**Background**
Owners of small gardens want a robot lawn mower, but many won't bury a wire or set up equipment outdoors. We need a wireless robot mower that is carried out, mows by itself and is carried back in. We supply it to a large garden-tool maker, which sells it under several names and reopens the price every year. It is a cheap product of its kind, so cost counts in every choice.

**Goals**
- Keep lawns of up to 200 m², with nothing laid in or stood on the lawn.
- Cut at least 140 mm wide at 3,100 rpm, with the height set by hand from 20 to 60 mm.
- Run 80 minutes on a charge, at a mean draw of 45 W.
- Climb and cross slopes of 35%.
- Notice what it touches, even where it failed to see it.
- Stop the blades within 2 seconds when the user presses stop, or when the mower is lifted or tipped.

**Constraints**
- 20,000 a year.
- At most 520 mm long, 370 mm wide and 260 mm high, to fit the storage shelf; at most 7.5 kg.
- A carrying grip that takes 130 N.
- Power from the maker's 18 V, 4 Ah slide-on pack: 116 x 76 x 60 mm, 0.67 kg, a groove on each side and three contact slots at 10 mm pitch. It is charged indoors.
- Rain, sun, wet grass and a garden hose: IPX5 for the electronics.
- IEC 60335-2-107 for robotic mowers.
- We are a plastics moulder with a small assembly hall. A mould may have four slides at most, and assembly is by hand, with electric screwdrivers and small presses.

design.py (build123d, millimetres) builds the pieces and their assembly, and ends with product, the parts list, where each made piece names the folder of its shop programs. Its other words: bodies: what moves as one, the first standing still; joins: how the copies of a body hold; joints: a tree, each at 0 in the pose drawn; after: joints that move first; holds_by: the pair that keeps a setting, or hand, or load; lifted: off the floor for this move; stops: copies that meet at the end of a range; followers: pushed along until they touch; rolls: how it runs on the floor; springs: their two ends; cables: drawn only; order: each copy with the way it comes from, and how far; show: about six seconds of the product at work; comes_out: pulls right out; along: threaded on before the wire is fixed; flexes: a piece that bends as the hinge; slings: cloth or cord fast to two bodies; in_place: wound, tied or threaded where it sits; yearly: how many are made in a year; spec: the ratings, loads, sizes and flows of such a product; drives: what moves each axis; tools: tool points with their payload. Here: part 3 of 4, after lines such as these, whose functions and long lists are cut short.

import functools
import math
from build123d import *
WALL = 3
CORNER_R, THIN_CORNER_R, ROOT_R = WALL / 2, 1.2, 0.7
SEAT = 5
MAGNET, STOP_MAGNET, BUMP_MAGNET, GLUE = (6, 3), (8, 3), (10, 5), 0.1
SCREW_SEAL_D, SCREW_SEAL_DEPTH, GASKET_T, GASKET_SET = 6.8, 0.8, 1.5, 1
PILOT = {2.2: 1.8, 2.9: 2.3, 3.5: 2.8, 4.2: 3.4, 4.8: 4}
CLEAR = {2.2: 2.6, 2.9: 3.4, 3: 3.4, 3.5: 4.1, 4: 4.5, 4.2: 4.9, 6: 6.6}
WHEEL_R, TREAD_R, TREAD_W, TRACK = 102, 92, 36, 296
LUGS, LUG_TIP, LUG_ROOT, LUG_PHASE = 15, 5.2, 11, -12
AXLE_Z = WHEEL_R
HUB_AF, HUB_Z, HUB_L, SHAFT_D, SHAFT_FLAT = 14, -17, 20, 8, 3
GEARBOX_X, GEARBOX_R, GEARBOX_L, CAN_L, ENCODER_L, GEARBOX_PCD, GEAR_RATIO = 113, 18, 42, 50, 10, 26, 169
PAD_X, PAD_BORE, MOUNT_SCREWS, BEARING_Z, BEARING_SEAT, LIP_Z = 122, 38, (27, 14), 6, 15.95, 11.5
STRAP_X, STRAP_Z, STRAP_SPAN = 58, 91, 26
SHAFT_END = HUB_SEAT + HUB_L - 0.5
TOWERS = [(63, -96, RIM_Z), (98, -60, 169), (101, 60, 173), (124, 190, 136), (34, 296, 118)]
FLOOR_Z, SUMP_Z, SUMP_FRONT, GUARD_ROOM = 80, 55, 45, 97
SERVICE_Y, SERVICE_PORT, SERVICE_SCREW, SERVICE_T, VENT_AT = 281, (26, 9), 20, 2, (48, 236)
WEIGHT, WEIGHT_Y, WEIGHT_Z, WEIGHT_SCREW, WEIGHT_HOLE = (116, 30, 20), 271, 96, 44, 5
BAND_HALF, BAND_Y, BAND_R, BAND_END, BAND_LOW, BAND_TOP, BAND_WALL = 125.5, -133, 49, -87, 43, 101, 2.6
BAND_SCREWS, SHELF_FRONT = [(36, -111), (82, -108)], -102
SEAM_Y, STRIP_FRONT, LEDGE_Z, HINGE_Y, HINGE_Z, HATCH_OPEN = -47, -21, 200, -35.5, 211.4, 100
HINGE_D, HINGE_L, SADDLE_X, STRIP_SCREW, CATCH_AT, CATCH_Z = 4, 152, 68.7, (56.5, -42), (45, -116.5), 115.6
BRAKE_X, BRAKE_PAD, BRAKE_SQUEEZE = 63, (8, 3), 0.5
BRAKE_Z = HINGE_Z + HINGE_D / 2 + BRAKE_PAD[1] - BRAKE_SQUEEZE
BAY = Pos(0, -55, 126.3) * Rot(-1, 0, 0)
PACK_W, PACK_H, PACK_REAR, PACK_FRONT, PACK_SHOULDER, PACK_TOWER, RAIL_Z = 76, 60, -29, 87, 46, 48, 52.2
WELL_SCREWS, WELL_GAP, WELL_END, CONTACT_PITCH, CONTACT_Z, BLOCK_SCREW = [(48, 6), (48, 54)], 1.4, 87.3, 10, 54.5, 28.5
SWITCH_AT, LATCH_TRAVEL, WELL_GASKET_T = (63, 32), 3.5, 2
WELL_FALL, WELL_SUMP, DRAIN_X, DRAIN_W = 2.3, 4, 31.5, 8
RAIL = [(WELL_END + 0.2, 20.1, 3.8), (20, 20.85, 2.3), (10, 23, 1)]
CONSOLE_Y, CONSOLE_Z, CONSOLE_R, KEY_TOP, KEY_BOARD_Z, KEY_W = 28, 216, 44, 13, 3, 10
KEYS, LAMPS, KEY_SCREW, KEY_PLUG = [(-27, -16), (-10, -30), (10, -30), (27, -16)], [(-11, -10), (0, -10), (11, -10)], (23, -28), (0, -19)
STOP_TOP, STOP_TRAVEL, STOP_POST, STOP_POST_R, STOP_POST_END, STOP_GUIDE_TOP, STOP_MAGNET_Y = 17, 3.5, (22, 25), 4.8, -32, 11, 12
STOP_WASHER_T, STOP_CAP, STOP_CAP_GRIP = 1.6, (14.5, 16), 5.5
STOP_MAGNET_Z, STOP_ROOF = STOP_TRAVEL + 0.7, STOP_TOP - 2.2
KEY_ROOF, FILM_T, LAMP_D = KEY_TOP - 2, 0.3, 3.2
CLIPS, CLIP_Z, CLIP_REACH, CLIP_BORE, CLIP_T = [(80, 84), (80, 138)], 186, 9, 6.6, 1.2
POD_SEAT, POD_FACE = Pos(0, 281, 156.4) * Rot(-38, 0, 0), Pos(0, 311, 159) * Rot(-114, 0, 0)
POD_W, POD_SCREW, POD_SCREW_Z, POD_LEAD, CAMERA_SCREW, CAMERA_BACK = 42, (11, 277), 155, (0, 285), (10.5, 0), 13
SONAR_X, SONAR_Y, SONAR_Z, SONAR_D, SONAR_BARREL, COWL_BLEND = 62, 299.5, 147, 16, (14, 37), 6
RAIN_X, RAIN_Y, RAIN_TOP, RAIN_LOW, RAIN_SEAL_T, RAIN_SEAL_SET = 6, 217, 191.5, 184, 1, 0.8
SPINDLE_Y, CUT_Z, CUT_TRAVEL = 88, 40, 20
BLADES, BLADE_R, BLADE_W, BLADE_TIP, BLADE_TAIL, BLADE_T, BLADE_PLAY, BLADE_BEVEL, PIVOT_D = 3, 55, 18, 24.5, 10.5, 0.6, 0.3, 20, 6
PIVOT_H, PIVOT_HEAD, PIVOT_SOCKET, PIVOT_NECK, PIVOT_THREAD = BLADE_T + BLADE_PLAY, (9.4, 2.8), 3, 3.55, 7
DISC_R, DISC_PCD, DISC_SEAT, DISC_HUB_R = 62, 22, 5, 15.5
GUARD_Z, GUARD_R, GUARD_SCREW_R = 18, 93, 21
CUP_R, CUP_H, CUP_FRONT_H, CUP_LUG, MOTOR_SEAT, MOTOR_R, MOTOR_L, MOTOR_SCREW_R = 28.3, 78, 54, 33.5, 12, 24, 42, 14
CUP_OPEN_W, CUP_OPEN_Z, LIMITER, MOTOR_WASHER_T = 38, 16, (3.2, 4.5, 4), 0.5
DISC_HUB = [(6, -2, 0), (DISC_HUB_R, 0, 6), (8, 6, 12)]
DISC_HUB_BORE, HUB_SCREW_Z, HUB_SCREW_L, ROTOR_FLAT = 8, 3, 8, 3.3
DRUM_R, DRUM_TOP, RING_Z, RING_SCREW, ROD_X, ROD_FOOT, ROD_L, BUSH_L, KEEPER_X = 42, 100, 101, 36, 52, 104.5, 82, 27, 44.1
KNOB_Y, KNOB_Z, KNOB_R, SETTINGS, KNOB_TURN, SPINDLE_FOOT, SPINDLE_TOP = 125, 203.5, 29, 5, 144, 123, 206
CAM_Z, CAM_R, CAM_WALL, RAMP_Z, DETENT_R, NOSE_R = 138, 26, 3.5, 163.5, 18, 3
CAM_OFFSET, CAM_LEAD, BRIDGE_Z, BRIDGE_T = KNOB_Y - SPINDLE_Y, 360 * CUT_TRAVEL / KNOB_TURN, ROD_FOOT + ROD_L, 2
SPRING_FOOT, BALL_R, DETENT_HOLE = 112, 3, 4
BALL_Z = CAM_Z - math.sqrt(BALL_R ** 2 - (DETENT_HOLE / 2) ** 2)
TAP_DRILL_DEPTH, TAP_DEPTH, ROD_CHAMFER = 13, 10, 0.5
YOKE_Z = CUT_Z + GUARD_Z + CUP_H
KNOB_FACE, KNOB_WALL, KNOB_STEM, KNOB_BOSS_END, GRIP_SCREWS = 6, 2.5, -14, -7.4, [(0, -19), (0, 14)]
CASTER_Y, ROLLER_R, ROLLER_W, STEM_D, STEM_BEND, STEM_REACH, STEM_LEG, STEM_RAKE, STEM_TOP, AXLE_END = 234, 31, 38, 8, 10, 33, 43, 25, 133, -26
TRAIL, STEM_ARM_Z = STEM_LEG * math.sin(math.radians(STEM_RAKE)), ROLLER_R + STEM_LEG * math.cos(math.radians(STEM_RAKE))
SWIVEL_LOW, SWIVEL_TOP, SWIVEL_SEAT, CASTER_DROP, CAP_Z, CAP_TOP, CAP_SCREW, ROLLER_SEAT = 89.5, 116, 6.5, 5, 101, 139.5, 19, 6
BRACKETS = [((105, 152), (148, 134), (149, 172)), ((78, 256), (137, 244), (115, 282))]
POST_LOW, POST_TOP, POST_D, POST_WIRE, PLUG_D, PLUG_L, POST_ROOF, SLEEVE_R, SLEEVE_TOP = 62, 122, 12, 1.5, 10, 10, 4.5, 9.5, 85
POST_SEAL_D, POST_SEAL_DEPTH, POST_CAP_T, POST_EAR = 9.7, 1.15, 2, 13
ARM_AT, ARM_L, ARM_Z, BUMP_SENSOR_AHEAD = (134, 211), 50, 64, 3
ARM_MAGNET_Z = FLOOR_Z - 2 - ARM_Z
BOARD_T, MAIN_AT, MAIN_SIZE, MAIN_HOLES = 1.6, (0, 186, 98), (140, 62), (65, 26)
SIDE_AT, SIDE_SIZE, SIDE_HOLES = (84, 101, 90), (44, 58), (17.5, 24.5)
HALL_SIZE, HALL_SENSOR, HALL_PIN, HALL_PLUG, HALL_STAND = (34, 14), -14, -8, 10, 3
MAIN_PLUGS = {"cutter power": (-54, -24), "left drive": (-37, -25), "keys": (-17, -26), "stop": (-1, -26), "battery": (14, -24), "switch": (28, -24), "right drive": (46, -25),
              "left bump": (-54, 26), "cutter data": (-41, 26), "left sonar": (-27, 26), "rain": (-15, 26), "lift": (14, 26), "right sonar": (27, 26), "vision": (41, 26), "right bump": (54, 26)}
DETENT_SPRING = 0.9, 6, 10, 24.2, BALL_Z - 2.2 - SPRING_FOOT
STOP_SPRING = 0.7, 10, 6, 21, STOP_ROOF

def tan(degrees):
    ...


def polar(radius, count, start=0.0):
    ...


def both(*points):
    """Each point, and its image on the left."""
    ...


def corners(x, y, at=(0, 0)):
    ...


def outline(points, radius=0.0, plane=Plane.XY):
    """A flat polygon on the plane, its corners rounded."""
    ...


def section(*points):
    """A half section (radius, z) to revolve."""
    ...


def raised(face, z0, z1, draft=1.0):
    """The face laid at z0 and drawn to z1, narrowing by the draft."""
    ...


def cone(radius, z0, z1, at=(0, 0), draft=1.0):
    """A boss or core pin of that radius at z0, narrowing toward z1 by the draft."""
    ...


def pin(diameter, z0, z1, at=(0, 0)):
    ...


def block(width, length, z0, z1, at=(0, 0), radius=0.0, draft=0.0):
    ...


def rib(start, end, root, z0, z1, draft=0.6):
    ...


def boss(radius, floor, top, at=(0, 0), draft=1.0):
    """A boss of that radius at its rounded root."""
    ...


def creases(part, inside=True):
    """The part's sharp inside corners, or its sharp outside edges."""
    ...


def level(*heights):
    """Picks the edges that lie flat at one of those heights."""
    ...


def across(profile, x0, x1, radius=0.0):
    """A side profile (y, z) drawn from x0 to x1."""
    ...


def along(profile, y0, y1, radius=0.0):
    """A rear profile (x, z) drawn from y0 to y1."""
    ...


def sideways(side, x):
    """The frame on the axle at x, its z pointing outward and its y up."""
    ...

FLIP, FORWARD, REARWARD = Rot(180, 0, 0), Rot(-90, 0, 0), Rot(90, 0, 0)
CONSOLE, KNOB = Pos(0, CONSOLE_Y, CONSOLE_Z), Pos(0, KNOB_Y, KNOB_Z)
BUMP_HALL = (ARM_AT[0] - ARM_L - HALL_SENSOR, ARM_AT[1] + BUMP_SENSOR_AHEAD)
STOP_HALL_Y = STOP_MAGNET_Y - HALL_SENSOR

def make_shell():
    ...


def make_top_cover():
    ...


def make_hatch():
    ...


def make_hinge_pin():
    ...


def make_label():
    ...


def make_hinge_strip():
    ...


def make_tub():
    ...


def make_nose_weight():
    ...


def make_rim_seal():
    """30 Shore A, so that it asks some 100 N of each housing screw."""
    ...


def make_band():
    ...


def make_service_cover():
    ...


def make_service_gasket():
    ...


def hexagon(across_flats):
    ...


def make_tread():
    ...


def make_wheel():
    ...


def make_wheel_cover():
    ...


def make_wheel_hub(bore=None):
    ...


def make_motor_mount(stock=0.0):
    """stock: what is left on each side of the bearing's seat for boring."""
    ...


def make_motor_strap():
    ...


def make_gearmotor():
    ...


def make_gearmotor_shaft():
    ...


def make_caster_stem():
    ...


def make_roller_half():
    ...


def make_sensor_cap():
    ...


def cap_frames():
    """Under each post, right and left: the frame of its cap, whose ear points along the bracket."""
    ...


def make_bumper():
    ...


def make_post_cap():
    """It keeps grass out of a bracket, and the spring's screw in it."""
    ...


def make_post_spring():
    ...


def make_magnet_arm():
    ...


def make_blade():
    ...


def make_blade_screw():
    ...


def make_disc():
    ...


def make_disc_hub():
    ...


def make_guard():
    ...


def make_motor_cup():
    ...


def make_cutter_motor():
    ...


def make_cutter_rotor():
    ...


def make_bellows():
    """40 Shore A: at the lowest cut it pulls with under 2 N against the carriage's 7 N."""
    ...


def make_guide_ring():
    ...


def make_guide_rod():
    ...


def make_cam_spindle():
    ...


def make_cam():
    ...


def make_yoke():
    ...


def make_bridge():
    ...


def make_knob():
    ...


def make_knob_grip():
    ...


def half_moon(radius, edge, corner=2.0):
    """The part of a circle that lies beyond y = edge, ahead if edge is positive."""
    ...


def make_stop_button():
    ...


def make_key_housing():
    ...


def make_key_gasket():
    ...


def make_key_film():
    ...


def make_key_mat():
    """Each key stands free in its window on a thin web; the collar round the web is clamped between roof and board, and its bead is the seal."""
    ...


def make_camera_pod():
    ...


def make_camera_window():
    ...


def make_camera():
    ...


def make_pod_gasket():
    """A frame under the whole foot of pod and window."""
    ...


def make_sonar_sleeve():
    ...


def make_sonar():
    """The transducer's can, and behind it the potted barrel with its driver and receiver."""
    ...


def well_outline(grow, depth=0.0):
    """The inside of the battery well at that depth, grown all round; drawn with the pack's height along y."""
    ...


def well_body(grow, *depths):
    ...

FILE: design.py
def rail(side):
    """It is pointed to find the pack's groove, and widens to centre the pack before the contacts meet."""
    wall = PACK_W / 2 + 3
    return Solid.make_loft([Wire.make_polygon([(side * x, RAIL_Z + y, -depth) for x, y in ((edge, -t / 2), (wall, -t / 2), (wall, t / 2), (edge, t / 2))]) for depth, edge, t in RAIL], ruled=True)


def well_flange():
    x = WELL_SCREWS[0][0] + 7.2
    return outline([(-x, -WELL_SUMP - 5.6), (x, -WELL_SUMP - 5.6), (x, PACK_H + 9), (-x, PACK_H + 9)], 5)


# The well and its contacts, whose tabs are 6.3 x 0.8 to DIN 46244, are drawn with z pointing out of the mouth, and y up
WELL, WELL_WALL, CONTACT_T, CONTACT_W, CONTACT_NECK = BAY * REARWARD, 2.4, 0.8, 6.3, 3
NECK_W, BLOCK_W, BLOCK_T, CONTACT_SEAL_T = CONTACT_W + 4, 19, 3, 3.9
WELL_BACK = -WELL_END - WELL_WALL
BLOCK_Z = WELL_BACK - CONTACT_NECK - 0.2
CONTACTS = [(k * CONTACT_PITCH, CONTACT_Z) for k in (-1, 0, 1)]


def make_battery_well():
    screws, block_screws = both(*WELL_SCREWS), both((BLOCK_SCREW, CONTACT_Z))
    with BuildPart() as well:
        add([raised(well_flange(), -WELL_GAP, -WELL_GAP - 2.6, 0), well_body(WELL_WALL, WELL_GAP, -WELL_BACK)])
        fillet(well.edges().filter_by(level(WELL_BACK)), THIN_CORNER_R + WELL_WALL)
        add(well_body(0, 0, WELL_END), mode=Mode.SUBTRACT)
        fillet(creases(well.part), THIN_CORNER_R)
        add([cone(3.7, 0, -3, at) + boss(3.63, -WELL_GAP - 2.6, -12, at) for at in screws] + [boss(3.1, WELL_BACK, BLOCK_Z, at) for at in block_screws])
        add([rib((x, y), (math.copysign(PACK_W / 2 + 3, x), y), 2, -3, -11) for x, y in screws])
        # Two rails that run in the pack's grooves
        add([rail(1), rail(-1)])
        fillet(creases(well.part).filter_by(lambda edge: abs(edge.center().X) < PACK_W / 2 + 2 and edge.length > WELL_END / 2), ROOT_R)
        add([cone(3.1, -WELL_END - 1, 4 - WELL_END, at) for at in block_screws])
        add([pin(PILOT[3.5], 1, -9, at) for at in screws] + [pin(PILOT[2.9], BLOCK_Z - 1, 2 - WELL_END, at) for at in block_screws], mode=Mode.SUBTRACT)
        add([block(CONTACT_T + 0.2, CONTACT_W + 0.3, WELL_BACK - 1, -WELL_END + 1, at) for at in CONTACTS], mode=Mode.SUBTRACT)
    return well.part


def make_well_gasket():
    with BuildPart() as gasket:
        extrude(well_flange(), WELL_GASKET_T)
        extrude(well_outline(0.3), WELL_GASKET_T, mode=Mode.SUBTRACT)
        with Locations(*both(*WELL_SCREWS)):
            Hole(3.9)
    return gasket.part


def make_contact_block():
    with BuildPart() as cap:
        add(block(2 * BLOCK_SCREW + 12, BLOCK_W, CONTACT_NECK - 0.2, -BLOCK_T, radius=4, draft=1))
        add(block(2 * BLOCK_SCREW + 8.4, BLOCK_W - 3.6, CONTACT_NECK, 0, radius=2.2, draft=1), mode=Mode.SUBTRACT)
        add([block(CONTACT_T + 0.2, CONTACT_W + 0.3, -4, 1, (x, 0)) for x, _ in CONTACTS] + [pin(CLEAR[2.9], -4, 1, at) for at in both((BLOCK_SCREW, 0))], mode=Mode.SUBTRACT)
    return cap.part


def make_contact_seal():
    """Three collars on a web; each grips a contact's neck and is squeezed between well and block."""
    with BuildPart() as seal:
        add(block(2 * CONTACT_PITCH, 6, CONTACT_SEAL_T / 2 - 0.6, CONTACT_SEAL_T / 2 + 0.6))
        add([block(4.6, NECK_W + 3.6, 0, CONTACT_SEAL_T, (x, 0), 1.8) for x, _ in CONTACTS])
        add([block(CONTACT_T - 0.2, NECK_W - 0.3, -1, CONTACT_SEAL_T + 1, (x, 0)) for x, _ in CONTACTS], mode=Mode.SUBTRACT)
    return seal.part


def contact_outline():
    """A blade for the pack, a wide neck, and a 6.3 tab for the lead's receptacle."""
    w, n = CONTACT_W / 2, CONTACT_NECK
    upper = [(-10.5, w - 1), (-9.5, w), (0, w), (0, NECK_W / 2), (n, NECK_W / 2), (n, w), (n + 14, w), (n + 15.5, w - 1.5)]
    return [(x, -y) for x, y in upper] + upper[::-1]


def make_contact():
    with BuildPart() as contact:
        extrude(outline(contact_outline(), 0.5), CONTACT_T)
    return contact.part


def latch_outline(play):
    top = PACK_H
    return [(PACK_REAR - 1.5, top - 12), (9 + play, top - 12), (9 + play, top - 0.5), (0.4, top + 3.2), (0.4, top - 0.5), (-10, top - 0.5), (-12, top + 0.6), (PACK_REAR + 2, top + 0.6), (PACK_REAR - 1.5, top - 3)]


def make_battery():
    with BuildPart() as pack:
        middle, length = (0, (PACK_REAR + PACK_FRONT) / 2), PACK_FRONT - PACK_REAR
        add(block(PACK_W, length, 0, PACK_SHOULDER, middle, 8))
        fillet(pack.edges().group_by(Axis.Z)[0] + pack.edges().group_by(Axis.Z)[-1], 3)
        add(block(PACK_TOWER, length, PACK_SHOULDER - 4, PACK_H, middle, 3))
        add([block(8, 100, RAIL_Z - 2.1, RAIL_Z + 2.1, (x, 55)) for x, _ in both((PACK_TOWER / 2, 0))], mode=Mode.SUBTRACT)
        add([block(CONTACT_T + 0.06, 30, z - 4, z + 4, (x, PACK_FRONT)) for x, z in CONTACTS], mode=Mode.SUBTRACT)
        # The mouths of its grooves and slots are flared, as on all such packs
        nose, groove = PACK_FRONT + 0.1, PACK_TOWER / 2 - 4
        add([across([(nose - 6, RAIL_Z - 2.1), (nose, RAIL_Z - 3.6), (nose, RAIL_Z + 3.6), (nose - 6, RAIL_Z + 2.1)], side * groove, side * (groove + 8)) for side in (1, -1)], mode=Mode.SUBTRACT)
        add([raised(outline([(x - 1.8, nose), (x, nose - 4), (x + 1.8, nose)]), z - 4, z + 4, 0) for x, z in CONTACTS], mode=Mode.SUBTRACT)
        add(block(26.2, 40.1, PACK_H - 12 - LATCH_TRAVEL, PACK_H + 1, (0, -10.95)), mode=Mode.SUBTRACT)
    return pack.part


def make_battery_latch():
    with BuildPart() as latch:
        add(across(latch_outline(0), -13, 13))
    return latch.part


def bare_board(face, holes):
    with BuildPart() as board:
        extrude(face, BOARD_T, dir=(0, 0, 1))
        add([pin(diameter, -1, 3, at) for diameter, at in holes], mode=Mode.SUBTRACT)
    return board.part


def board_outline(size, at=(0, 0), radius=2):
    return outline([(at[0] + i * size[0] / 2, at[1] + k * size[1] / 2) for i, k in ((-1, -1), (1, -1), (1, 1), (-1, 1))], radius)


# Each board's outline and holes
MAIN_BOARD = board_outline(MAIN_SIZE), [(3.2, at) for at in corners(*MAIN_HOLES)]
CUTTER_BOARD = board_outline(SIDE_SIZE), [(3.2, at) for at in corners(*SIDE_HOLES)]
HALL_BOARD = board_outline(HALL_SIZE, (-1, 0)), [(3.2, (0, 0)), (2.2, (HALL_PIN, 0))]
KEY_BOARD = half_moon(CONSOLE_R - 3, -5), [(3.2, at) for at in both(KEY_SCREW)]


def make_main_board():
    return bare_board(*MAIN_BOARD)


def make_cutter_board():
    return bare_board(*CUTTER_BOARD)


def make_hall_board():
    return bare_board(*HALL_BOARD)


def make_key_board():
    return bare_board(*KEY_BOARD)


def make_vision_module():
    with BuildPart() as module:
        add(bare_board(*CUTTER_BOARD))
        add(block(26, 26, BOARD_T, 5))
        add([block(1.4, 26, 5, 14, (x, 0)) for x in range(-12, 13, 4)])
        add([block(12, 5, BOARD_T, 8, (0, y)) for y in (23, -23)])
    return module.part


def headed(size, length, head_d, head_h, pointed=False, socket=0.0):
    """A standard screw: its head stands on z = 0."""
    r, tip = size / 2, (0.1 * size, 0.8 * size) if pointed else (0.39 * size, 0.12 * size)
    crown = (head_d / 2 - 0.25, head_h - 0.3) if socket and head_h == size else (0.32 * head_d, 0.55 * head_h)
    with BuildPart() as screw:
        revolve(section((0, -length), (tip[0], -length), (r, tip[1] - length), (r, 0), (head_d / 2, 0), (head_d / 2, crown[1]), (crown[0], head_h), (0, head_h)))
        if socket:
            add(raised(hexagon(socket), head_h, 0.45 * head_h, 0), mode=Mode.SUBTRACT)
        else:
            add([block(w, l, head_h, 0.45 * head_h) for w, l in ((0.5 * head_d, 0.2 * size), (0.2 * size, 0.5 * head_d))], mode=Mode.SUBTRACT)
    return screw.part


def tapping(size, length):
    return headed(size, length, round(1.9 * size, 1), round(0.83 * size, 2), pointed=True)


def sleeve(bore, outside, length, flange=None):
    """A plain ring from z = 0 up; a flange (diameter, thickness) lies under z = 0."""
    with BuildPart() as ring:
        add(pin(outside, 0, length))
        if flange:
            add(pin(flange[0], -flange[1], 0))
        if bore:
            Hole(bore / 2)
    return ring.part


def nut(size, across_flats, height, collar=0.0):
    with BuildPart() as part:
        add(raised(hexagon(across_flats), 0, height, 0))
        if collar:
            add(cone(0.47 * across_flats, height, height + collar, draft=20))
        Hole(size / 2)
    return part.part


def make_collar():
    with BuildPart() as collar:
        add(sleeve(STEM_D, 16, 8))
        add(Pos(0, 0, 4) * FORWARD * pin(4, 0, 9), mode=Mode.SUBTRACT)
    return collar.part


def make_lip_seal():
    with BuildPart() as seal:
        revolve(section((8.12, 0), (8.12, 5), (4.3, 5), (4.3, 3), (3.85, 1.2), (4.3, 0.3), (5.6, 0.3), (5.6, 3.6), (6.8, 3.6), (6.8, 0)))
    return seal.part


def o_ring(bore, cord):
    with BuildPart() as ring:
        Torus((bore + cord) / 2, cord / 2)
    return ring.part


def set_screw(length):
    with BuildPart() as screw:
        revolve(section((0, 0), (2, 0), (2, 0.5 - length), (1.55, -length), (0, -length)))
        add(raised(hexagon(2), 0, -2, 0), mode=Mode.SUBTRACT)
    return screw.part


def make_insert():
    with BuildPart() as insert:
        add(pin(5, 0, -8))
        Hole(2)
    return insert.part


def make_ball():
    with BuildPart() as ball:
        Sphere(BALL_R)
    return ball.part


def make_rocker_switch():
    with BuildPart() as switch:
        add([block(21, 15, 0, 2), block(19, 12.7, -11, 0), block(7.8, 4.8, -17.1, -11), along([(-8.3, 2), (8.3, 2), (8.3, 5), (-8.3, 3)], -5, 5)])
        add([along([(side * 9.4, -WALL - 0.05), (side * 10.1, -WALL - 0.05), (side * 9.4, -8)], -3, 3) for side in (1, -1)])
    return switch.part

def make_knob_clip():
    with BuildPart() as clip:
        revolve(section((14.1, 0), (10.5, 0), (7.8, -1.9), (7.8, -2.35), (10.6, -0.4), (14.1, -0.4)))
        add([rib(a, b, 1, -3, 1, 0) for a, b in zip(polar(7, 6), polar(10.5, 6))], mode=Mode.SUBTRACT)
    return clip.part


def make_guide_cap():
    r, length = STOP_CAP[0] / 2, STOP_CAP[1]
    with BuildPart() as cap:
        revolve(section((r, 0), (r + 1, 0), (r + 1, -length), (r, -length - 1), (0, -length - 1), (0, -length), (r, -length)))
    return cap.part


def make_brake_pad():
    with BuildPart() as pad:
        add(Solid.make_cone(BRAKE_PAD[0] / 2, BRAKE_PAD[0] / 2 - 0.65, BRAKE_PAD[1], -Plane.XY))
    return pad.part


def make_cable_clip():
    """A P-clip: its tab lies under z = 0, and its loop toward -x."""
    loop = Pos(-CLIP_REACH, 0, -CLIP_BORE / 2 - CLIP_T) * FORWARD
    with BuildPart() as clip:
        add([loop * pin(CLIP_BORE + 2 * CLIP_T, -4.7, 4.7), block(CLIP_REACH + 5, 9.4, 0, -2 * CLIP_T, (2.5 - CLIP_REACH / 2, 0))])
        add([loop * pin(CLIP_BORE, -5, 5), pin(CLEAR[3.5], -3, 1)], mode=Mode.SUBTRACT)
    return clip.part


# The cutter's leads are tied to the left middle tower: the tie's height, and each lead's place and diameter
TIE_TOWER, TIE_Z, TIED = both(TOWERS[2])[1], 146, [((9.1, 0), 4), ((7.3, 4.6), 3)]


def tie_loop(tower, grow):
    """The outline round the tower and both leads, so far outside them."""
    with BuildSketch() as loop:
        Circle(tower + grow)
        for at, diameter in TIED:
            with Locations(at):
                Circle(diameter / 2 + 0.15 + grow)
        make_hull()
    return loop.sketch


def make_cable_tie():
    tower = 6.6 + (TIE_TOWER[2] + 1.5 - TIE_Z) * tan(0.7)
    with BuildPart() as tie:
        extrude(tie_loop(tower, 1), 3.6, dir=(0, 0, 1))
        extrude(tie_loop(tower, 0), 3.6, dir=(0, 0, 1), mode=Mode.SUBTRACT)
        add(block(5, 4, -0.7, 4.3, (0, -tower - 2.5), 0.5))
    return tie.part


def make_vent():
    with BuildPart() as vent:
        revolve(section((0, -4), (7.5, -4), (8.5, -3), (8.5, 0), (5.98, 0), (5.98, WALL + 0.05), (6.35, WALL + 0.05), (5.4, 6.5), (4.6, 6.5), (4.6, 0), (3, 0), (3, -2), (0, -2)))
    return vent.part


def coil(wire, outside, coils, free, fitted):
    return sleeve(outside - 2 * wire, outside, fitted)


def make_detent_spring():
    return coil(*DETENT_SPRING)


def make_stop_spring():
    return coil(*STOP_SPRING)


# Where the pieces stand. Of each pair the first is on the right
SIDES = (1, -1)
DRIVES = [sideways(side, GEARBOX_X) for side in SIDES]
PHASES = [Rot(0, 0, 90 + side * (90 - LUG_PHASE)) for side in SIDES]
SHAFTS = [drive * phase for drive, phase in zip(DRIVES, PHASES)]
WHEELS = [sideways(side, TRACK / 2) * phase for side, phase in zip(SIDES, PHASES)]
CUTTER, RING = Pos(0, SPINDLE_Y, CUT_Z), Pos(0, SPINDLE_Y, RING_Z)
CUP, PIVOTS = CUTTER * Pos(0, 0, GUARD_Z), [CUTTER * Rot(0, 0, 90 + 360 * k / BLADES) * Pos(BLADE_R, 0) for k in range(BLADES)]
RODS, DETENT, POSTS = both((ROD_X, SPINDLE_Y)), (0, KNOB_Y + DETENT_R), both(*(bracket[0] for bracket in BRACKETS))
CASTER, ROLLER = Pos(0, CASTER_Y), Pos(0, CASTER_Y - TRAIL, ROLLER_R) * Rot(0, 90, 0)
HALVES, SHIM_Z, SHIM_T = [ROLLER, ROLLER * FLIP], ROLLER_SEAT + 7, 2
COLLARS = [CASTER * Pos(0, 0, SWIVEL_LOW - 9), ROLLER * Pos(0, 0, SHIM_Z + SHIM_T)]
ARMS = [Pos(side * ARM_AT[0], ARM_AT[1], ARM_Z) * Rot(0, 0, 90 - 90 * side) for side in SIDES]
HALLS = [Pos(side * BUMP_HALL[0], BUMP_HALL[1], SIDE_AT[2]) * Rot(0, 0, 90 - 90 * side) for side in SIDES]
HALLS += [Pos(0, CASTER_Y - HALL_SENSOR, CAP_TOP + HALL_STAND) * Rot(0, 0, 90), CONSOLE * Pos(0, STOP_HALL_Y, -WALL - HALL_STAND) * Rot(0, 0, 90) * FLIP]
MAIN, VISION, CUTTER_DRIVER = Pos(*MAIN_AT), *(Pos(*at) for at in both(SIDE_AT))
SONARS, CAMERA = [Pos(x, SONAR_Y, SONAR_Z) * FORWARD for x in (SONAR_X, -SONAR_X)], POD_FACE * Pos(0, 0, -CAMERA_BACK)
CAPS, CLAMPS = cap_frames(), [Pos(x, y, CLIP_Z) * Rot(0, 0, 0 if x > 0 else 180) for x, y in both(*CLIPS)]
SWITCH, BLOCK = WELL * Pos(*SWITCH_AT, WALL) * Rot(0, 0, 90), WELL * Pos(0, CONTACT_Z, BLOCK_Z)


def on(points, z, frame=Location()):
    return [frame * Pos(x, y, z) for x, y in points]


def under(points, z, frame=Location()):
    return [place * FLIP for place in on(points, z, frame)]


if __name__ == "__main__":
    wheel, wheel_cover, wheel_hub, motor_mount, motor_strap = make_wheel(), make_wheel_cover(), make_wheel_hub(), make_motor_mount(), make_motor_strap()
    gearmotor, gearmotor_shaft, lip_seal, roller_half, magnet_arm = make_gearmotor(), make_gearmotor_shaft(), make_lip_seal(), make_roller_half(), make_magnet_arm()
    blade, blade_screw, guide_rod, post_spring, contact, hall_board = make_blade(), make_blade_screw(), make_guide_rod(), make_post_spring(), make_contact(), make_hall_board()
    sonar, sonar_sleeve, collar, collar_screw, magnet, guide_cap = make_sonar(), make_sonar_sleeve(), make_collar(), set_screw(5), sleeve(0, *MAGNET), make_guide_cap()
    post_cap, post_plug, post_screw, post_ring, bump_magnet = make_post_cap(), sleeve(6, PLUG_D, PLUG_L), headed(6, 12, 12, 4.6), o_ring(6, 1.5), sleeve(0, *BUMP_MAGNET)
    brake_pad, cable_clip, limiter, cap_m3x10, washer_m3 = make_brake_pad(), make_cable_clip(), sleeve(*LIMITER), headed(3, 10, 5.5, 3, socket=2.5), sleeve(3.2, 7, MOTOR_WASHER_T)
    tapping_22x6, tapping_29x8, tapping_29x9, tapping_29x14 = tapping(2.2, 6.5), tapping(2.9, 8), tapping(2.9, 9.5), tapping(2.9, 14)
    tapping_29x16, tapping_35x10, tapping_42x13, tapping_42x32, tapping_48x13 = tapping(2.9, 16), tapping(3.5, 10), tapping(4.2, 13), tapping(4.2, 32), tapping(4.8, 13)
    cap_m3x8, pan_m3x14, pan_m4x8, pan_m4x10 = headed(3, 8, 5.5, 3, socket=2.5), headed(3, 14, 5.6, 2.4), headed(4, 8, 8, 3.1), headed(4, 10, 8, 3.1)
    lock_nut_m3, lock_nut_m8, washer_m6, wheel_washer, insert = nut(3, 5.5, 2.4, 1.6), nut(8, 13, 6.8, 2.4), sleeve(6.4, 12, STOP_WASHER_T), sleeve(4.3, 20, 1.5), make_insert()
    inner_688, outer_688, inner_608, outer_608 = sleeve(8, 10.6, 5), sleeve(11, 16, 5), sleeve(8, 12.5, 7), sleeve(13, 22, 7)
    tread, slide_bush, rain_seal = make_tread(), sleeve(SHAFT_D + 0.1, 10.06, SEAT), sleeve(2.8, 7, RAIN_SEAL_T)
    bush, shim, mount_ring, screw_ring = sleeve(STEM_D + 0.1, 10.06, SWIVEL_SEAT, (15, 1)), sleeve(STEM_D + 0.2, 12, SHIM_T), o_ring(40, 2), o_ring(4.5, 1)
    pad, sunk, squeezed = PAD_X - GEARBOX_X, SCREW_SEAL_DEPTH / 2, (GASKET_SET - GASKET_T) / 2
    assembly = Compound(children=[
        Location() * make_tub(),  # Tub-1
        Location() * make_shell(),  # Shell-1
        Location() * make_top_cover(),  # Top cover-1
        Location() * make_rim_seal(),  # Rim seal-1
        *[Pos(x, y, z - WALL) * FLIP * tapping_42x13 for x, y, z in both(*TOWERS)],  # Housing screw
        *[Pos(x, y, z - sunk) * screw_ring for x, y, z in both(*TOWERS)],  # Housing O-ring
        Location() * make_band(),  # Band-1
        *[place * tapping_35x10 for place in under(both(*BAND_SCREWS), SUMP_Z - BAND_WALL)],  # Band screw
        Pos(0, SERVICE_Y, FLOOR_Z - GASKET_SET) * make_service_cover(),  # Service cover-1
        Pos(0, SERVICE_Y, FLOOR_Z - GASKET_SET + squeezed) * make_service_gasket(),  # Service gasket-1
        *[place * tapping_35x10 for place in under(both((SERVICE_SCREW, SERVICE_Y)), FLOOR_Z - GASKET_SET - SERVICE_T)],  # Service screw
        Pos(*VENT_AT, FLOOR_Z) * make_vent(),  # Vent-1
        Pos(0, WEIGHT_Y, WEIGHT_Z) * make_nose_weight(),  # Nose weight-1
        *[place * tapping_42x32 for place in on(both((WEIGHT_SCREW, WEIGHT_Y)), WEIGHT_Z + WEIGHT[2])],  # Weight screw
        Location() * make_hatch(),  # Hatch-1
        Location() * make_label(),  # Label-1
        Location() * make_hinge_strip(),  # Hinge strip-1
        Pos(-HINGE_L / 2, HINGE_Y, HINGE_Z) * Rot(0, 90, 0) * make_hinge_pin(),  # Hinge pin-1
        *[place * brake_pad for place in on(both((BRAKE_X, HINGE_Y)), BRAKE_Z)],  # Hinge pad
        *[place * tapping_35x10 for place in under(both(STRIP_SCREW), LEDGE_Z - WALL)],  # Strip screw
        *[place * screw_ring for place in on(both(STRIP_SCREW), LEDGE_Z - sunk)],  # Strip O-ring
        *[place * magnet for place in on(both(CATCH_AT), CATCH_Z)],  # Hatch magnet
        *[place * magnet for place in on(both(CATCH_AT), CATCH_Z - 3)],  # Catch magnet
        *[place * gearmotor for place in DRIVES],  # Gearmotor
        *[place * gearmotor_shaft for place in SHAFTS],  # Gearmotor shaft
        *[place * motor_mount for place in DRIVES],  # Motor mount
        *[place * cap_m3x8 for drive in DRIVES for place in on(polar(GEARBOX_PCD / 2, 4, 45), WALL, drive)],  # Gearbox screw, thread lock
        *[place * screw_ring for drive in DRIVES for place in on(polar(GEARBOX_PCD / 2, 4, 45), sunk, drive)],  # Gearbox O-ring
        *[place * Pos(0, 0, BEARING_Z) * inner_688 for place in DRIVES],  # Wheel bearing inner
        *[place * Pos(0, 0, BEARING_Z) * outer_688 for place in DRIVES],  # Wheel bearing outer
        *[place * Pos(0, 0, LIP_Z + 5) * FLIP * lip_seal for place in DRIVES],  # Wheel seal
        *[place * Pos(0, 0, pad + 0.75) * mount_ring for place in DRIVES],  # Mount O-ring
        *[place * tapping_35x10 for drive in DRIVES for place in on(corners(*MOUNT_SCREWS), pad + WALL, drive)],  # Mount screw
        *[place * motor_strap for place in on(both((STRAP_X, 0)), AXLE_Z)],  # Motor strap
        *[place * tapping_35x10 for place in on(corners(STRAP_X, STRAP_SPAN), STRAP_Z + WALL)],  # Strap screw
        *[place * Pos(0, 0, HUB_Z) * wheel_hub for place in WHEELS],  # Wheel hub
        *[place * wheel for place in WHEELS],  # Wheel
        *[place * tread for place in WHEELS],  # Tread
        *[place * Pos(0, 0, HUB_Z + HUB_L) * wheel_washer for place in WHEELS],  # Wheel washer
        *[place * Pos(0, 0, HUB_Z + HUB_L + 1.5) * pan_m4x10 for place in WHEELS],  # Wheel screw, thread lock
        *[place * wheel_cover for place in WHEELS],  # Wheel cover
        RING * make_guide_ring(),  # Guide ring-1
        *[place * tapping_35x10 for place in on(corners(RING_SCREW, RING_SCREW), WALL, RING)],  # Ring screw
        *[place * guide_rod for place in on(RODS, ROD_FOOT)],  # Guide rod
        *[place * pan_m4x10 for place in under(RODS, RING_Z)],  # Rod screw, thread lock
        Pos(0, SPINDLE_Y, BRIDGE_Z) * make_bridge(),  # Bridge-1
        *[place * pan_m4x10 for place in on(RODS, BRIDGE_Z + BRIDGE_T)],  # Bridge screw, thread lock
        Pos(0, KNOB_Y, SPINDLE_FOOT) * make_cam_spindle(),  # Cam spindle-1
        Pos(0, KNOB_Y, CAM_Z) * make_cam(),  # Cam-1
        Pos(*DETENT, SPRING_FOOT) * make_detent_spring(),  # Detent spring-1
        Pos(*DETENT, BALL_Z) * make_ball(),  # Detent ball-1
        KNOB * make_knob(),  # Knob-1
        KNOB * Pos(0, 0, -1.5) * o_ring(16, 2),  # Knob O-ring-1
        KNOB * Pos(0, 0, KNOB_BOSS_END - 0.2) * make_knob_clip(),  # Knob clip-1
        KNOB * Pos(0, 0, KNOB_FACE) * make_knob_grip(),  # Knob grip-1
        *[place * tapping_29x9 for place in under(GRIP_SCREWS, KNOB_FACE - KNOB_WALL, KNOB)],  # Grip screw
        Pos(0, SPINDLE_Y, YOKE_Z) * make_yoke(),  # Yoke-1
        *[place * slide_bush for place in on(RODS, YOKE_Z + BUSH_L - SEAT)],  # Slide bush
        *[place * tapping_35x10 for place in on(both((KEEPER_X, SPINDLE_Y)), YOKE_Z + BUSH_L)],  # Keeper screw
        *[place * tapping_35x10 for place in on(both((CUP_LUG, 0)), CUP_H + WALL, CUP)],  # Yoke screw
        CUP * make_motor_cup(),  # Motor cup-1
        CUP * Pos(0, 0, 0.5) * lip_seal,  # Cutter seal-1
        CUP * make_bellows(),  # Bellows-1
        CUP * make_guard(),  # Guard-1
        *[place * tapping_35x10 for place in under(polar(GUARD_SCREW_R, 3, 90), -2.5, CUP)],  # Guard screw
        CUP * Pos(0, 0, MOTOR_SEAT) * make_cutter_motor(),  # Cutter motor-1
        CUP * Pos(0, 0, MOTOR_SEAT) * make_cutter_rotor(),  # Cutter rotor-1
        *[place * limiter for place in under(polar(MOTOR_SCREW_R, 3, 30), MOTOR_SEAT, CUP)],  # Cutter motor sleeve
        *[place * washer_m3 for place in under(polar(MOTOR_SCREW_R, 3, 30), MOTOR_SEAT - LIMITER[2], CUP)],  # Cutter motor washer
        *[place * cap_m3x10 for place in under(polar(MOTOR_SCREW_R, 3, 30), MOTOR_SEAT - LIMITER[2] - MOTOR_WASHER_T, CUP)],  # Cutter motor screw, thread lock
        *[place * screw_ring for place in on(polar(MOTOR_SCREW_R, 3, 30), MOTOR_SEAT - sunk, CUP)],  # Cutter O-ring
        CUTTER * Pos(0, 0, DISC_SEAT) * make_disc_hub(),  # Disc hub-1
        CUTTER * Pos(0, ROTOR_FLAT + HUB_SCREW_L, DISC_SEAT + HUB_SCREW_Z) * FORWARD * set_screw(HUB_SCREW_L),  # Hub screw, thread lock-1
        CUTTER * make_disc(),  # Disc-1
        *[place * pan_m4x8 for place in under(polar(DISC_PCD / 2, 3, 30), DISC_SEAT - 2.5, CUTTER)],  # Disc screw, thread lock
        *[place * Pos(0, 0, PIVOT_H) * FLIP * insert for place in PIVOTS],  # Disc insert
        *[place * blade for place in PIVOTS],  # Blade
        *[place * blade_screw for place in PIVOTS],  # Blade screw, thread lock
        CASTER * make_caster_stem(),  # Caster stem-1
        *[CASTER * place * bush for place in (Pos(0, 0, SWIVEL_LOW), Pos(0, 0, SWIVEL_TOP) * FLIP)],  # Swivel bush
        *[place * collar for place in COLLARS],  # Collar
        *[place * Pos(0, 9, 4) * FORWARD * collar_screw for place in COLLARS],  # Collar screw, thread lock
        CASTER * Pos(0, 0, SWIVEL_TOP + 1 + CASTER_DROP) * lock_nut_m8,  # Stem nut-1
        CASTER * Pos(0, 0, STEM_TOP) * magnet,  # Lift magnet-1
        *[place * roller_half for place in HALVES],  # Roller half
        *[place * Pos(0, 0, ROLLER_SEAT) * inner_608 for place in HALVES],  # Roller bearing inner
        *[place * Pos(0, 0, ROLLER_SEAT) * outer_608 for place in HALVES],  # Roller bearing outer
        ROLLER * Pos(0, 0, -ROLLER_SEAT) * sleeve(STEM_D + 0.2, 12, 2 * ROLLER_SEAT),  # Roller spacer-1
        *[place * Pos(0, 0, SHIM_Z) * shim for place in HALVES],  # Roller shim
        HALVES[1] * Pos(0, 0, SHIM_Z + SHIM_T) * lock_nut_m8,  # Axle nut-1
        CASTER * Pos(0, 0, CAP_Z) * make_sensor_cap(),  # Sensor cap-1
        CASTER * Pos(0, 0, CAP_Z - 0.575) * o_ring(21, 1.5),  # Cap O-ring-1
        *[place * tapping_35x10 for place in on(both((CAP_SCREW, CASTER_Y)), CAP_Z + 2.5)],  # Cap screw
        Location() * make_bumper(),  # Bumper-1
        *[place * post_spring for place in on(POSTS, POST_LOW)],  # Post spring
        *[place * post_plug for place in under(POSTS, POST_TOP) + on(POSTS, POST_LOW)],  # Post plug
        *[place * post_screw for place in on(POSTS, POST_TOP + POST_ROOF) + under(POSTS, POST_LOW - WALL)],  # Post screw, nylon patch
        *[place * post_ring for place in on(POSTS, POST_TOP + POST_ROOF - POST_SEAL_DEPTH / 2)],  # Post O-ring
        *[place * post_cap for place in CAPS],  # Post cap
        *[place * Pos(POST_EAR, 0, -POST_CAP_T) * FLIP * tapping_29x9 for place in CAPS],  # Post cap screw
        *[place * magnet_arm for place in ARMS],  # Magnet arm
        *[place * Pos(0, 0, -2.6) * FLIP * tapping_35x10 for place in ARMS],  # Arm screw
        *[place * Pos(-ARM_L, 0, ARM_MAGNET_Z - BUMP_MAGNET[1]) * bump_magnet for place in ARMS],  # Bump magnet
        WELL * make_battery_well(),  # Battery well-1
        WELL * Pos(0, 0, -(WELL_GAP + WELL_GASKET_T) / 2) * make_well_gasket(),  # Well gasket-1
        *[place * tapping_35x10 for place in on(both(*WELL_SCREWS), WALL, WELL)],  # Well screw
        *[WELL * Pos(x + CONTACT_T / 2, y, WELL_BACK - CONTACT_NECK) * Rot(0, -90, 0) * contact for x, y in CONTACTS],  # Contact
        BLOCK * Pos(0, 0, (WELL_BACK - BLOCK_Z - CONTACT_SEAL_T) / 2) * make_contact_seal(),  # Contact seal-1
        BLOCK * make_contact_block(),  # Contact block-1
        *[place * tapping_29x9 for place in under(both((BLOCK_SCREW, 0)), -BLOCK_T, BLOCK)],  # Block screw
        BAY * make_battery(),  # Battery-1
        BAY * make_battery_latch(),  # Battery latch-1
        SWITCH * make_rocker_switch(),  # Main switch-1
        CONSOLE * make_stop_button(),  # Stop button-1
        CONSOLE * Pos(0, STOP_HALL_Y) * make_stop_spring(),  # Stop spring-1
        CONSOLE * Pos(0, STOP_MAGNET_Y, STOP_MAGNET_Z) * sleeve(0, *STOP_MAGNET),  # Stop magnet-1
        *[place * washer_m6 for place in under(both(STOP_POST), STOP_POST_END, CONSOLE)],  # Stop washer
        *[place * tapping_48x13 for place in under(both(STOP_POST), STOP_POST_END - STOP_WASHER_T, CONSOLE)],  # Stop screw
        *[place * guide_cap for place in on(both(STOP_POST), STOP_POST_END + STOP_CAP_GRIP, CONSOLE)],  # Guide cap
        CONSOLE * make_key_housing(),  # Key housing-1
        CONSOLE * Pos(0, 0, squeezed) * make_key_gasket(),  # Key gasket-1
        CONSOLE * Pos(0, 0, KEY_TOP) * make_key_film(),  # Key film-1
        CONSOLE * Pos(0, 0, KEY_ROOF) * make_key_mat(),  # Key mat-1
        CONSOLE * Pos(0, 0, KEY_BOARD_Z) * make_key_board(),  # Key board-1
        *[place * tapping_29x14 for place in under(both(KEY_SCREW), -WALL, CONSOLE)],  # Key screw
        Location() * make_camera_pod(),  # Camera pod-1
        POD_SEAT * Pos(0, 0, squeezed) * make_pod_gasket(),  # Pod gasket-1
        *[place * tapping_29x16 for place in under(both(POD_SCREW), POD_SCREW_Z - 2.5)],  # Pod screw
        POD_FACE * make_camera_window(),  # Camera window-1
        CAMERA * make_camera(),  # Camera-1
        *[place * tapping_22x6 for place in under(both(CAMERA_SCREW), -BOARD_T, CAMERA)],  # Camera screw
        *[place * sonar_sleeve for place in SONARS],  # Sonar sleeve
        *[place * sonar for place in SONARS],  # Sonar
        *[place * rain_seal for place in on(both((RAIN_X, RAIN_Y)), RAIN_TOP + (RAIN_SEAL_SET - RAIN_SEAL_T) / 2)],  # Rain seal
        *[place * pan_m3x14 for place in on(both((RAIN_X, RAIN_Y)), RAIN_TOP + RAIN_SEAL_SET)],  # Rain pin
        *[place * lock_nut_m3 for place in under(both((RAIN_X, RAIN_Y)), RAIN_LOW)],  # Rain nut
        MAIN * make_main_board(),  # Main board-1
        *[place * tapping_29x8 for place in on(corners(*MAIN_HOLES), BOARD_T, MAIN)],  # Main board screw
        CUTTER_DRIVER * make_cutter_board(),  # Cutter board-1
        VISION * make_vision_module(),  # Vision module-1
        *[place * tapping_29x8 for board in (VISION, CUTTER_DRIVER) for place in on(corners(*SIDE_HOLES), BOARD_T, board)],  # Side board screw
        *[place * hall_board for place in HALLS],  # Hall board
        *[place * Pos(0, 0, BOARD_T) * tapping_29x8 for place in HALLS],  # Hall board screw
        Pos(*TIE_TOWER[:2], TIE_Z) * make_cable_tie(),  # Cable tie-1
        *[place * cable_clip for place in CLAMPS],  # Cable clip
        *[place * Pos(0, 0, -2 * CLIP_T) * FLIP * tapping_35x10 for place in CLAMPS],  # Clip screw
    ])


TEAL, GREEN, BLACK, NATURAL = "#2f7f9f plastic", "#68b84c plastic", "#24262b plastic", "#e6e3da plastic"
UP, DOWN, AHEAD, BEHIND, RIGHT, LEFT = [0, 0, 1], [0, 0, -1], [0, 1, 0], [0, -1, 0], [1, 0, 0], [-1, 0, 0]


def point(frame, *at):
    return [round(v, 2) for v in (frame * Pos(*at)).position]


def way(frame, sign=1):
    """The frame's z axis."""
    return [round(sign * v, 4) for v in frame.z_axis.direction]


def copies(name, *numbers):
    return [f"{name}-{k}" for k in numbers]


def each(name, count):
    return copies(name, *range(1, count + 1))


def made(folder, material, finish, **more):
    return {"folder": folder, "material": material, "finish": finish, **more}


def bought(name, material, finish, grams, **more):
    return {"bought": name, "material": material, "finish": finish, "grams": grams, **more}


def thread(male, size, at, z0, z1):
    return {"male": male, "d": size, "pitch": {3: 0.5, 4: 0.7, 6: 1, 8: 1.25}[size], "from": [*at, z0], "to": [*at, z1]}


def put(what, start, travel=30, **more):
    return {"put": [what] if isinstance(what, str) else what, "from": start, "travel": travel, **more}


def group(name, first, *steps):
    return {"group": name, "steps": [{"put": [first] if isinstance(first, str) else first}, *steps]}


def lead(diameter, colour, *route, moving=0):
    """A cable along the corners of its route, bent at 3.6 diameters; its first points ride on the cutter's carriage."""
    points = [Vector(*p) for p in route]
    through = [(points[0], (points[1] - points[0]).normalized())]
    for a, p, b in zip(points, points[1:], points[2:]):
        into, out = (p - a).normalized(), (b - p).normalized()
        reach = 3.6 * diameter * tan(into.get_angle(out) / 2)
        through += [(p - into * reach, into), (p + out * reach, out)]
    through += [(points[-1], (points[-1] - points[-2]).normalized())]
    return {"d": diameter, "finish": f"{colour} rubber",
            "through": [["carriage" if k < moving else "chassis", [round(v, 2) for v in p], [round(v, 3) for v in heading]] for k, (p, heading) in enumerate(through)]}


def cores(colours, *route):
    """Single wires side by side along a route."""
    shifts = [Vector(1.1, 1.1, 0) * (k - (len(colours) - 1) / 2) for k in range(len(colours))]
    return [lead(1.3, colour, *(Vector(*p) + shift for p in route)) for colour, shift in zip(colours, shifts)]


def plug(board, at, z, aside=0.0):
    """The last two corners of a route that comes down from height z into a socket."""
    x, y, top = point(board, at[0] + aside, at[1], BOARD_T)
    return (x, y, z), (x, y, top)


def main_plug(name, z, aside=0.0):
    return plug(MAIN, MAIN_PLUGS[name], z, aside)


def tied(k, z):
    """The corners of a lead that comes down from height z through the cable tie."""
    x, y = (a + b for a, b in zip(TIE_TOWER, TIED[k][0]))
    return (x, y, z), (x, y, TIE_Z - 9)


def clipped(side, at, first_y, last_y):
    """The corners of a lead that runs forward through both clips of that side, so far off the middle of their loops."""
    x, z = side * (CLIPS[0][0] - CLIP_REACH) + at[0], CLIP_Z - CLIP_T - CLIP_BORE / 2 + at[1]
    return (x, first_y, z), (x, last_y, z)


def drive_steps(k, out):
    """The bearing is pressed by its outer ring into the bare mount, which lies on the anvil; then the motor's shaft slides through it."""
    four, inward = range(4 * k - 3, 4 * k + 1), [-v for v in out]
    return [group(f"drive {k}", f"Motor mount-{k}", put([f"Wheel bearing inner-{k}", f"Wheel bearing outer-{k}"], out, 40), put(copies("Gearbox O-ring", *four), inward),
                  put([f"Gearmotor-{k}", f"Gearmotor shaft-{k}"], inward, 60), put(copies("Gearbox screw, thread lock", *four), out),
                  put(f"Wheel seal-{k}", out), put(f"Mount O-ring-{k}", inward, 120)),
            put(f"@drive {k}", out, 130), put(copies("Mount screw", *four), out)]


def wheel_steps(k, out):
    return [group(f"wheel {k}", f"Wheel-{k}", put(f"Tread-{k}", out, 45)), put(f"Wheel hub-{k}", out), put(f"@wheel {k}", out, 45),
            put(f"Wheel washer-{k}", out), put(f"Wheel screw, thread lock-{k}", out), put(f"Wheel cover-{k}", out, 45)]


GEARMOTOR = f"DC gear motor 36 mm, brushed 18 V 12 W, {GEAR_RATIO}:1, with Hall encoder"
CUTTER_MOTOR = "brushless motor 48 mm, 18 V 50 W, 3100 rpm, with Hall sensors and winding thermistor"
POST_SPRING = "close-wound spring 12x1.5x60 with a screwed-in M6 plug in each end, DIN 2097, initial tension 10 N, stainless"
BATTERY = "slide-on lithium-ion battery pack 18 V 4 Ah, with protection board, thermistor and sprung latch"
MOUTH, INWARD, LENS, BEHIND_LENS = way(WELL), way(WELL, -1), way(POD_FACE), way(POD_FACE, -1)
MOTOR_TOP, HATCH_AXIS, HALL_WIRES = CUT_Z + GUARD_Z + MOTOR_SEAT + MOTOR_L, [0, HINGE_Y, HINGE_Z], ("red", "black", "white")
BUNDLE = polar(1.95, 5, 90)

product = {
    "name": "Wire-free robot lawn mower",
    "yearly": 20000,
    "pieces": {
        "Tub": made("tub", "PP-GF30", BLACK),
        "Shell": made("shell", "ASA", TEAL),
        "Top cover": made("top_cover", "ASA", TEAL),
        "Nose weight": made("nose_weight", "mild steel S235", "zinc steel"),
        "Rim seal": made("rim_seal", "silicone", "grey rubber"),
        "Band": made("band", "ASA", GREEN),
        "Service cover": made("service_cover", "PP", BLACK),
        "Service gasket": made("service_gasket", "foam", "black foam"),
        "Hatch": made("hatch", "ASA", TEAL),
        "Hinge strip": made("hinge_strip", "ASA", TEAL),
        "Hinge pin": made("hinge_pin", "stainless steel 304", "stainless steel"),
        "Motor mount": made("motor_mount", "PA6-GF30", BLACK),
        "Motor strap": made("motor_strap", "PA6-GF30", BLACK),
        "Wheel hub": made("wheel_hub", "zinc", "zinc"),
        "Wheel": made("wheel", "PP", BLACK),
        "Tread": made("tread", "TPE", BLACK),
        "Wheel cover": made("wheel_cover", "ASA", BLACK),
        "Guide ring": made("guide_ring", "PBT-GF30", BLACK),
        "Guide rod": made("guide_rod", "stainless steel 303", "stainless steel", threads=[thread(False, 4, (0, 0), 0, TAP_DEPTH), thread(False, 4, (0, 0), ROD_L, ROD_L - TAP_DEPTH)]),
        "Bridge": made("bridge", "galvanised steel DX51D", "zinc steel"),
        "Cam spindle": made("cam_spindle", "stainless steel 303", "stainless steel"),
        "Cam": made("cam", "acetal (POM)", NATURAL),
        "Detent spring": made("detent_spring", "stainless steel 304", "stainless steel"),
        "Knob": made("knob", "PA6-GF30", BLACK),
        "Knob grip": made("knob_grip", "ASA", BLACK),
        # Yoke and guide ring are of PBT, which doesn't swell in the damp: between the rods they outgrow the steel bridge by 0.06, within the bushes' play
        "Yoke": made("yoke", "PBT-GF30", BLACK),
        "Motor cup": made("motor_cup", "PP-GF30", BLACK),
        "Bellows": made("bellows", "rubber EPDM", "black rubber"),
        "Guard": made("guard", "PP", BLACK),
        "Disc hub": made("disc_hub", "aluminium 6061-T6", "aluminium", threads=[
            *(thread(False, 4, at, *DISC_HUB[1][1:]) for at in polar(DISC_PCD / 2, 3, 30)),
            {"male": False, "d": 4, "pitch": 0.7, "from": [0, DISC_HUB_R, HUB_SCREW_Z], "to": [0, DISC_HUB_BORE / 2, HUB_SCREW_Z]}]),
        "Disc": made("disc", "PA6-GF30", BLACK),
        "Blade": made("blade", "stainless steel 420", "stainless steel"),
        "Blade screw, thread lock": made("blade_screw", "stainless steel 304", "stainless steel", threads=[thread(True, 4, (0, 0), PIVOT_H + 0.8, PIVOT_H + PIVOT_THREAD)]),
        "Caster stem": made("caster_stem", "stainless steel 304", "stainless steel"),
        "Roller half": made("roller_half", "PP", BLACK),
        "Sensor cap": made("sensor_cap", "PP-GF30", BLACK),
        "Bumper": made("bumper", "ASA", BLACK),
        "Post cap": made("post_cap", "ASA", BLACK),
        "Magnet arm": made("magnet_arm", "PA6-GF30", BLACK),
        "Battery well": made("battery_well", "ABS V0", BLACK),
        "Well gasket": made("well_gasket", "foam", "black foam"),
        "Contact": made("contact", "brass C260", "tin"),
        "Contact seal": made("contact_seal", "silicone", "grey rubber"),
        "Contact block": made("contact_block", "PBT-GF30 V0", BLACK),
        "Stop button": made("stop_button", "ASA", "#d0241c plastic"),
        "Stop spring": made("stop_spring", "stainless steel 304", "stainless steel"),
        "Key housing": made("key_housing", "ASA", TEAL),
        "Key gasket": made("key_gasket", "foam", "black foam"),
        "Key film": made("key_film", "PET", "black plastic"),
        "Key mat": made("key_mat", "silicone", "light grey rubber"),
        "Key board": made("key_board", "FR4", "green"),
        "Camera pod": made("camera_pod", "ASA", GREEN),
        "Pod gasket": made("pod_gasket", "foam", "black foam"),
        "Camera window": made("camera_window", "PC", "clear"),
        "Sonar sleeve": made("sonar_sleeve", "silicone", "black rubber"),
        "Main board": made("main_board", "FR4", "green"),
        "Cutter board": made("cutter_board", "FR4", "green"),
        "Hall board": made("hall_board", "FR4", "green"),
        "Gearmotor": bought(GEARMOTOR, "steel", "steel", 480, threads=[thread(False, 3, at, 0, -7) for at in polar(GEARBOX_PCD / 2, 4, 45)]),
        "Gearmotor shaft": bought(GEARMOTOR, "steel", "steel", 18, threads=[thread(False, 4, (0, 0), SHAFT_END, SHAFT_END - 12)]),
        "Cutter motor": bought(CUTTER_MOTOR, "aluminium", "black paint", 320, threads=[thread(False, 3, at, 0, 6) for at in polar(MOTOR_SCREW_R, 3, 30)]),
        "Cutter rotor": bought(CUTTER_MOTOR, "steel", "steel", 110),
        "Battery": bought(BATTERY, "PC-ABS", "black plastic", 660),
        "Battery latch": bought(BATTERY, "PC-ABS", "#d0241c plastic", 12),
        "Camera": bought("camera module 2 MP, 5 V 1 W, M12 lens", "FR4", "black plastic", 8),
        "Vision module": bought("vision processor board 5 V 3 W with camera socket and heat sink", "FR4", "black paint", 28),
        "Sonar": bought("sealed ultrasonic sensor module 16 mm, 40 kHz, 5 V, driver and receiver built in, trigger and echo", "aluminium", "black paint", 12),
        "Post spring": bought(POST_SPRING, "stainless steel 304", "stainless steel", 18),
        "Post plug": bought(POST_SPRING, "stainless steel 304", "stainless steel", 3.5, threads=[thread(False, 6, (0, 0), 0, PLUG_L)]),
        "Cutter motor sleeve": bought("compression limiter 3.2x4.5x4, stainless", "stainless steel 304", "stainless steel", 0.25),
        "Cable clip": bought("nylon P-clip 6.6 x 9.4", "PA6", "black plastic", 0.6),
        "Label": bought("self-adhesive polyester rating label 76 x 38", "PET", "#4a4a52 plastic", 1),
        "Vent": bought("snap-in vent plug 12 mm with PTFE membrane and its own O-ring", "PA6", "black plastic", 2),
        "Wheel seal": bought("radial shaft seal 8x16x5 NBR", "rubber NBR", "black rubber", 2),

        "Cutter seal": bought("radial shaft seal 8x16x5 NBR", "rubber NBR", "black rubber", 2),
        "Swivel bush": bought("flanged plain bush 8x10x7.5, self-lubricating polymer", "acetal (POM)", "grey plastic", 0.4),
        "Slide bush": bought("plain bush 8x10x5, self-lubricating polymer", "acetal (POM)", "grey plastic", 0.2),
        "Collar": bought("shaft collar DIN 705 A 8, stainless", "stainless steel 304", "stainless steel", 9, threads=[{"male": False, "d": 4, "pitch": 0.7, "from": [0, 8, 4], "to": [0, 4, 4]}]),
        "Roller bearing inner": bought("sealed ball bearing 608-2RS, 8x22x7", "bearing steel 100Cr6", "steel", 4),
        "Roller bearing outer": bought("sealed ball bearing 608-2RS, 8x22x7", "bearing steel 100Cr6", "steel", 8),
        "Roller spacer": bought("bearing spacer 8.2x12x12, stainless", "stainless steel 304", "stainless steel", 6),
        "Roller shim": bought("bearing spacer 8.2x12x2, stainless", "stainless steel 304", "stainless steel", 1),
        "Rain pin": {"bought": "ISO7045 M3x14", "material": "stainless steel 304", "finish": "stainless steel"},
        "Rain seal": bought("sealing washer M3, 2.8x7x1 EPDM", "rubber EPDM", "black rubber", 0.04),
        "Guide cap": bought("push-on end cap 14.5x16 EPDM", "rubber EPDM", "black rubber", 1.1),
        "Knob clip": bought("push-on retaining clip for a 16 shaft, 28.2x0.4, stainless", "stainless spring steel 301", "stainless steel", 1.3, flexible=True),
        "Cable tie": bought("cable tie 3.6x140", "PA6", "black plastic", 0.4, flexible=True),
        "Main switch": bought("sealed rocker switch IP65, 10 A 24 V DC, snap-in 19x13, with its own panel gasket", "PA6", "black plastic", 5),
        "Wheel washer": bought("mudguard washer 4.3x20x1.5, stainless", "stainless steel 304", "stainless steel", 4),
        **{name: {"bought": size} for size, names in {
            "TAPPING 4.8x13": ["Stop screw"],
            "TAPPING 4.2x32": ["Weight screw"],
            "TAPPING 4.2x13": ["Housing screw"],
            "TAPPING 3.5x10": ["Band screw", "Service screw", "Strip screw", "Mount screw", "Strap screw", "Ring screw", "Yoke screw", "Guard screw", "Cap screw", "Arm screw",
                                "Well screw", "Keeper screw", "Clip screw"],
            "TAPPING 2.9x16": ["Pod screw"],
            "TAPPING 2.9x14": ["Key screw"],
            "TAPPING 2.9x9.5": ["Block screw", "Grip screw", "Post cap screw"],
            "TAPPING 2.9x8": ["Main board screw", "Side board screw", "Hall board screw"],
            "TAPPING 2.2x6.5": ["Camera screw"],
            "ISO4762 M3x8": ["Gearbox screw, thread lock"],
            "ISO4762 M3x10": ["Cutter motor screw, thread lock"],
            "ISO7045 M6x12": ["Post screw, nylon patch"],
            "ISO7045 M4x10": ["Wheel screw, thread lock", "Rod screw, thread lock", "Bridge screw, thread lock"],
            "ISO7045 M4x8": ["Disc screw, thread lock"],
            "ISO10511 M3": ["Rain nut"],
            "ISO4026 M4x5": ["Collar screw, thread lock"],
            "ISO4026 M4x8": ["Hub screw, thread lock"],
            "ISO7040 M8": ["Stem nut", "Axle nut"],
            "ISO7089 M3": ["Cutter motor washer"],
            "ISO7089 M6": ["Stop washer"],
            "FOOT 8x3": ["Hinge pad"],
            "INSERT M4x8": ["Disc insert"],
            "BEARING 688": ["Wheel bearing inner", "Wheel bearing outer"],
            "BALL 6": ["Detent ball"],
            "ORING 40x2": ["Mount O-ring"],
            "ORING 16x2": ["Knob O-ring"],
            "ORING 21x1.5": ["Cap O-ring"],
            "ORING 6x1.5": ["Post O-ring"],
            "ORING 4.5x1": ["Housing O-ring", "Strip O-ring", "Gearbox O-ring", "Cutter O-ring"],
            "MAGNET 10x5": ["Bump magnet"],
            "MAGNET 8x3": ["Stop magnet"],
            "MAGNET 6x3": ["Hatch magnet", "Catch magnet", "Lift magnet"]}.items() for name in names}},
    "bodies": {
        "chassis": ["Tub-1", "Shell-1"],
        **{body: [f"{name}-{k}" for name in ("Wheel", "Tread", "Wheel cover", "Wheel hub", "Wheel washer", "Wheel screw, thread lock", "Gearmotor shaft", "Wheel bearing inner")]
           for k, body in ((1, "right wheel"), (2, "left wheel"))},
        "knob": ["Knob-1", "Knob grip-1", *each("Grip screw", 2), "Knob clip-1", "Cam spindle-1", "Cam-1"],
        "detent": ["Detent ball-1"],
        "carriage": ["Yoke-1", "Motor cup-1", "Cutter seal-1", "Bellows-1", "Guard-1", "Cutter motor-1", *each("Slide bush", 2), *each("Keeper screw", 2), *each("Yoke screw", 2),
                     *each("Guard screw", 3), *each("Cutter motor screw, thread lock", 3), *each("Cutter motor sleeve", 3), *each("Cutter motor washer", 3), *each("Cutter O-ring", 3)],
        "disc": ["Cutter rotor-1", "Disc hub-1", "Hub screw, thread lock-1", "Disc-1", *each("Disc screw, thread lock", 3), *each("Disc insert", BLADES), *each("Blade screw, thread lock", BLADES)],
        **{f"blade {k}": [f"Blade-{k}"] for k in range(1, BLADES + 1)},
        "caster": ["Caster stem-1", "Stem nut-1", "Axle nut-1", "Lift magnet-1", "Roller spacer-1", *each("Collar", 2), *each("Collar screw, thread lock", 2), *each("Roller shim", 2),
                   *each("Roller bearing inner", 2)],
        "roller": [*each("Roller half", 2), *each("Roller bearing outer", 2)],
        "bumper": ["Bumper-1", *each("Magnet arm", 2), *each("Arm screw", 2), *each("Bump magnet", 2), *each("Post cap", 4), *each("Post cap screw", 4),
                   *copies("Post plug", 5, 6, 7, 8), *copies("Post screw, nylon patch", 5, 6, 7, 8)],
        "hatch": ["Hatch-1", "Hinge pin-1", "Label-1", *each("Hatch magnet", 2)],
        "battery": ["Battery-1"],
        "latch": ["Battery latch-1"],
        "stop": ["Stop button-1", "Stop magnet-1", *each("Stop washer", 2), *each("Stop screw", 2)]},
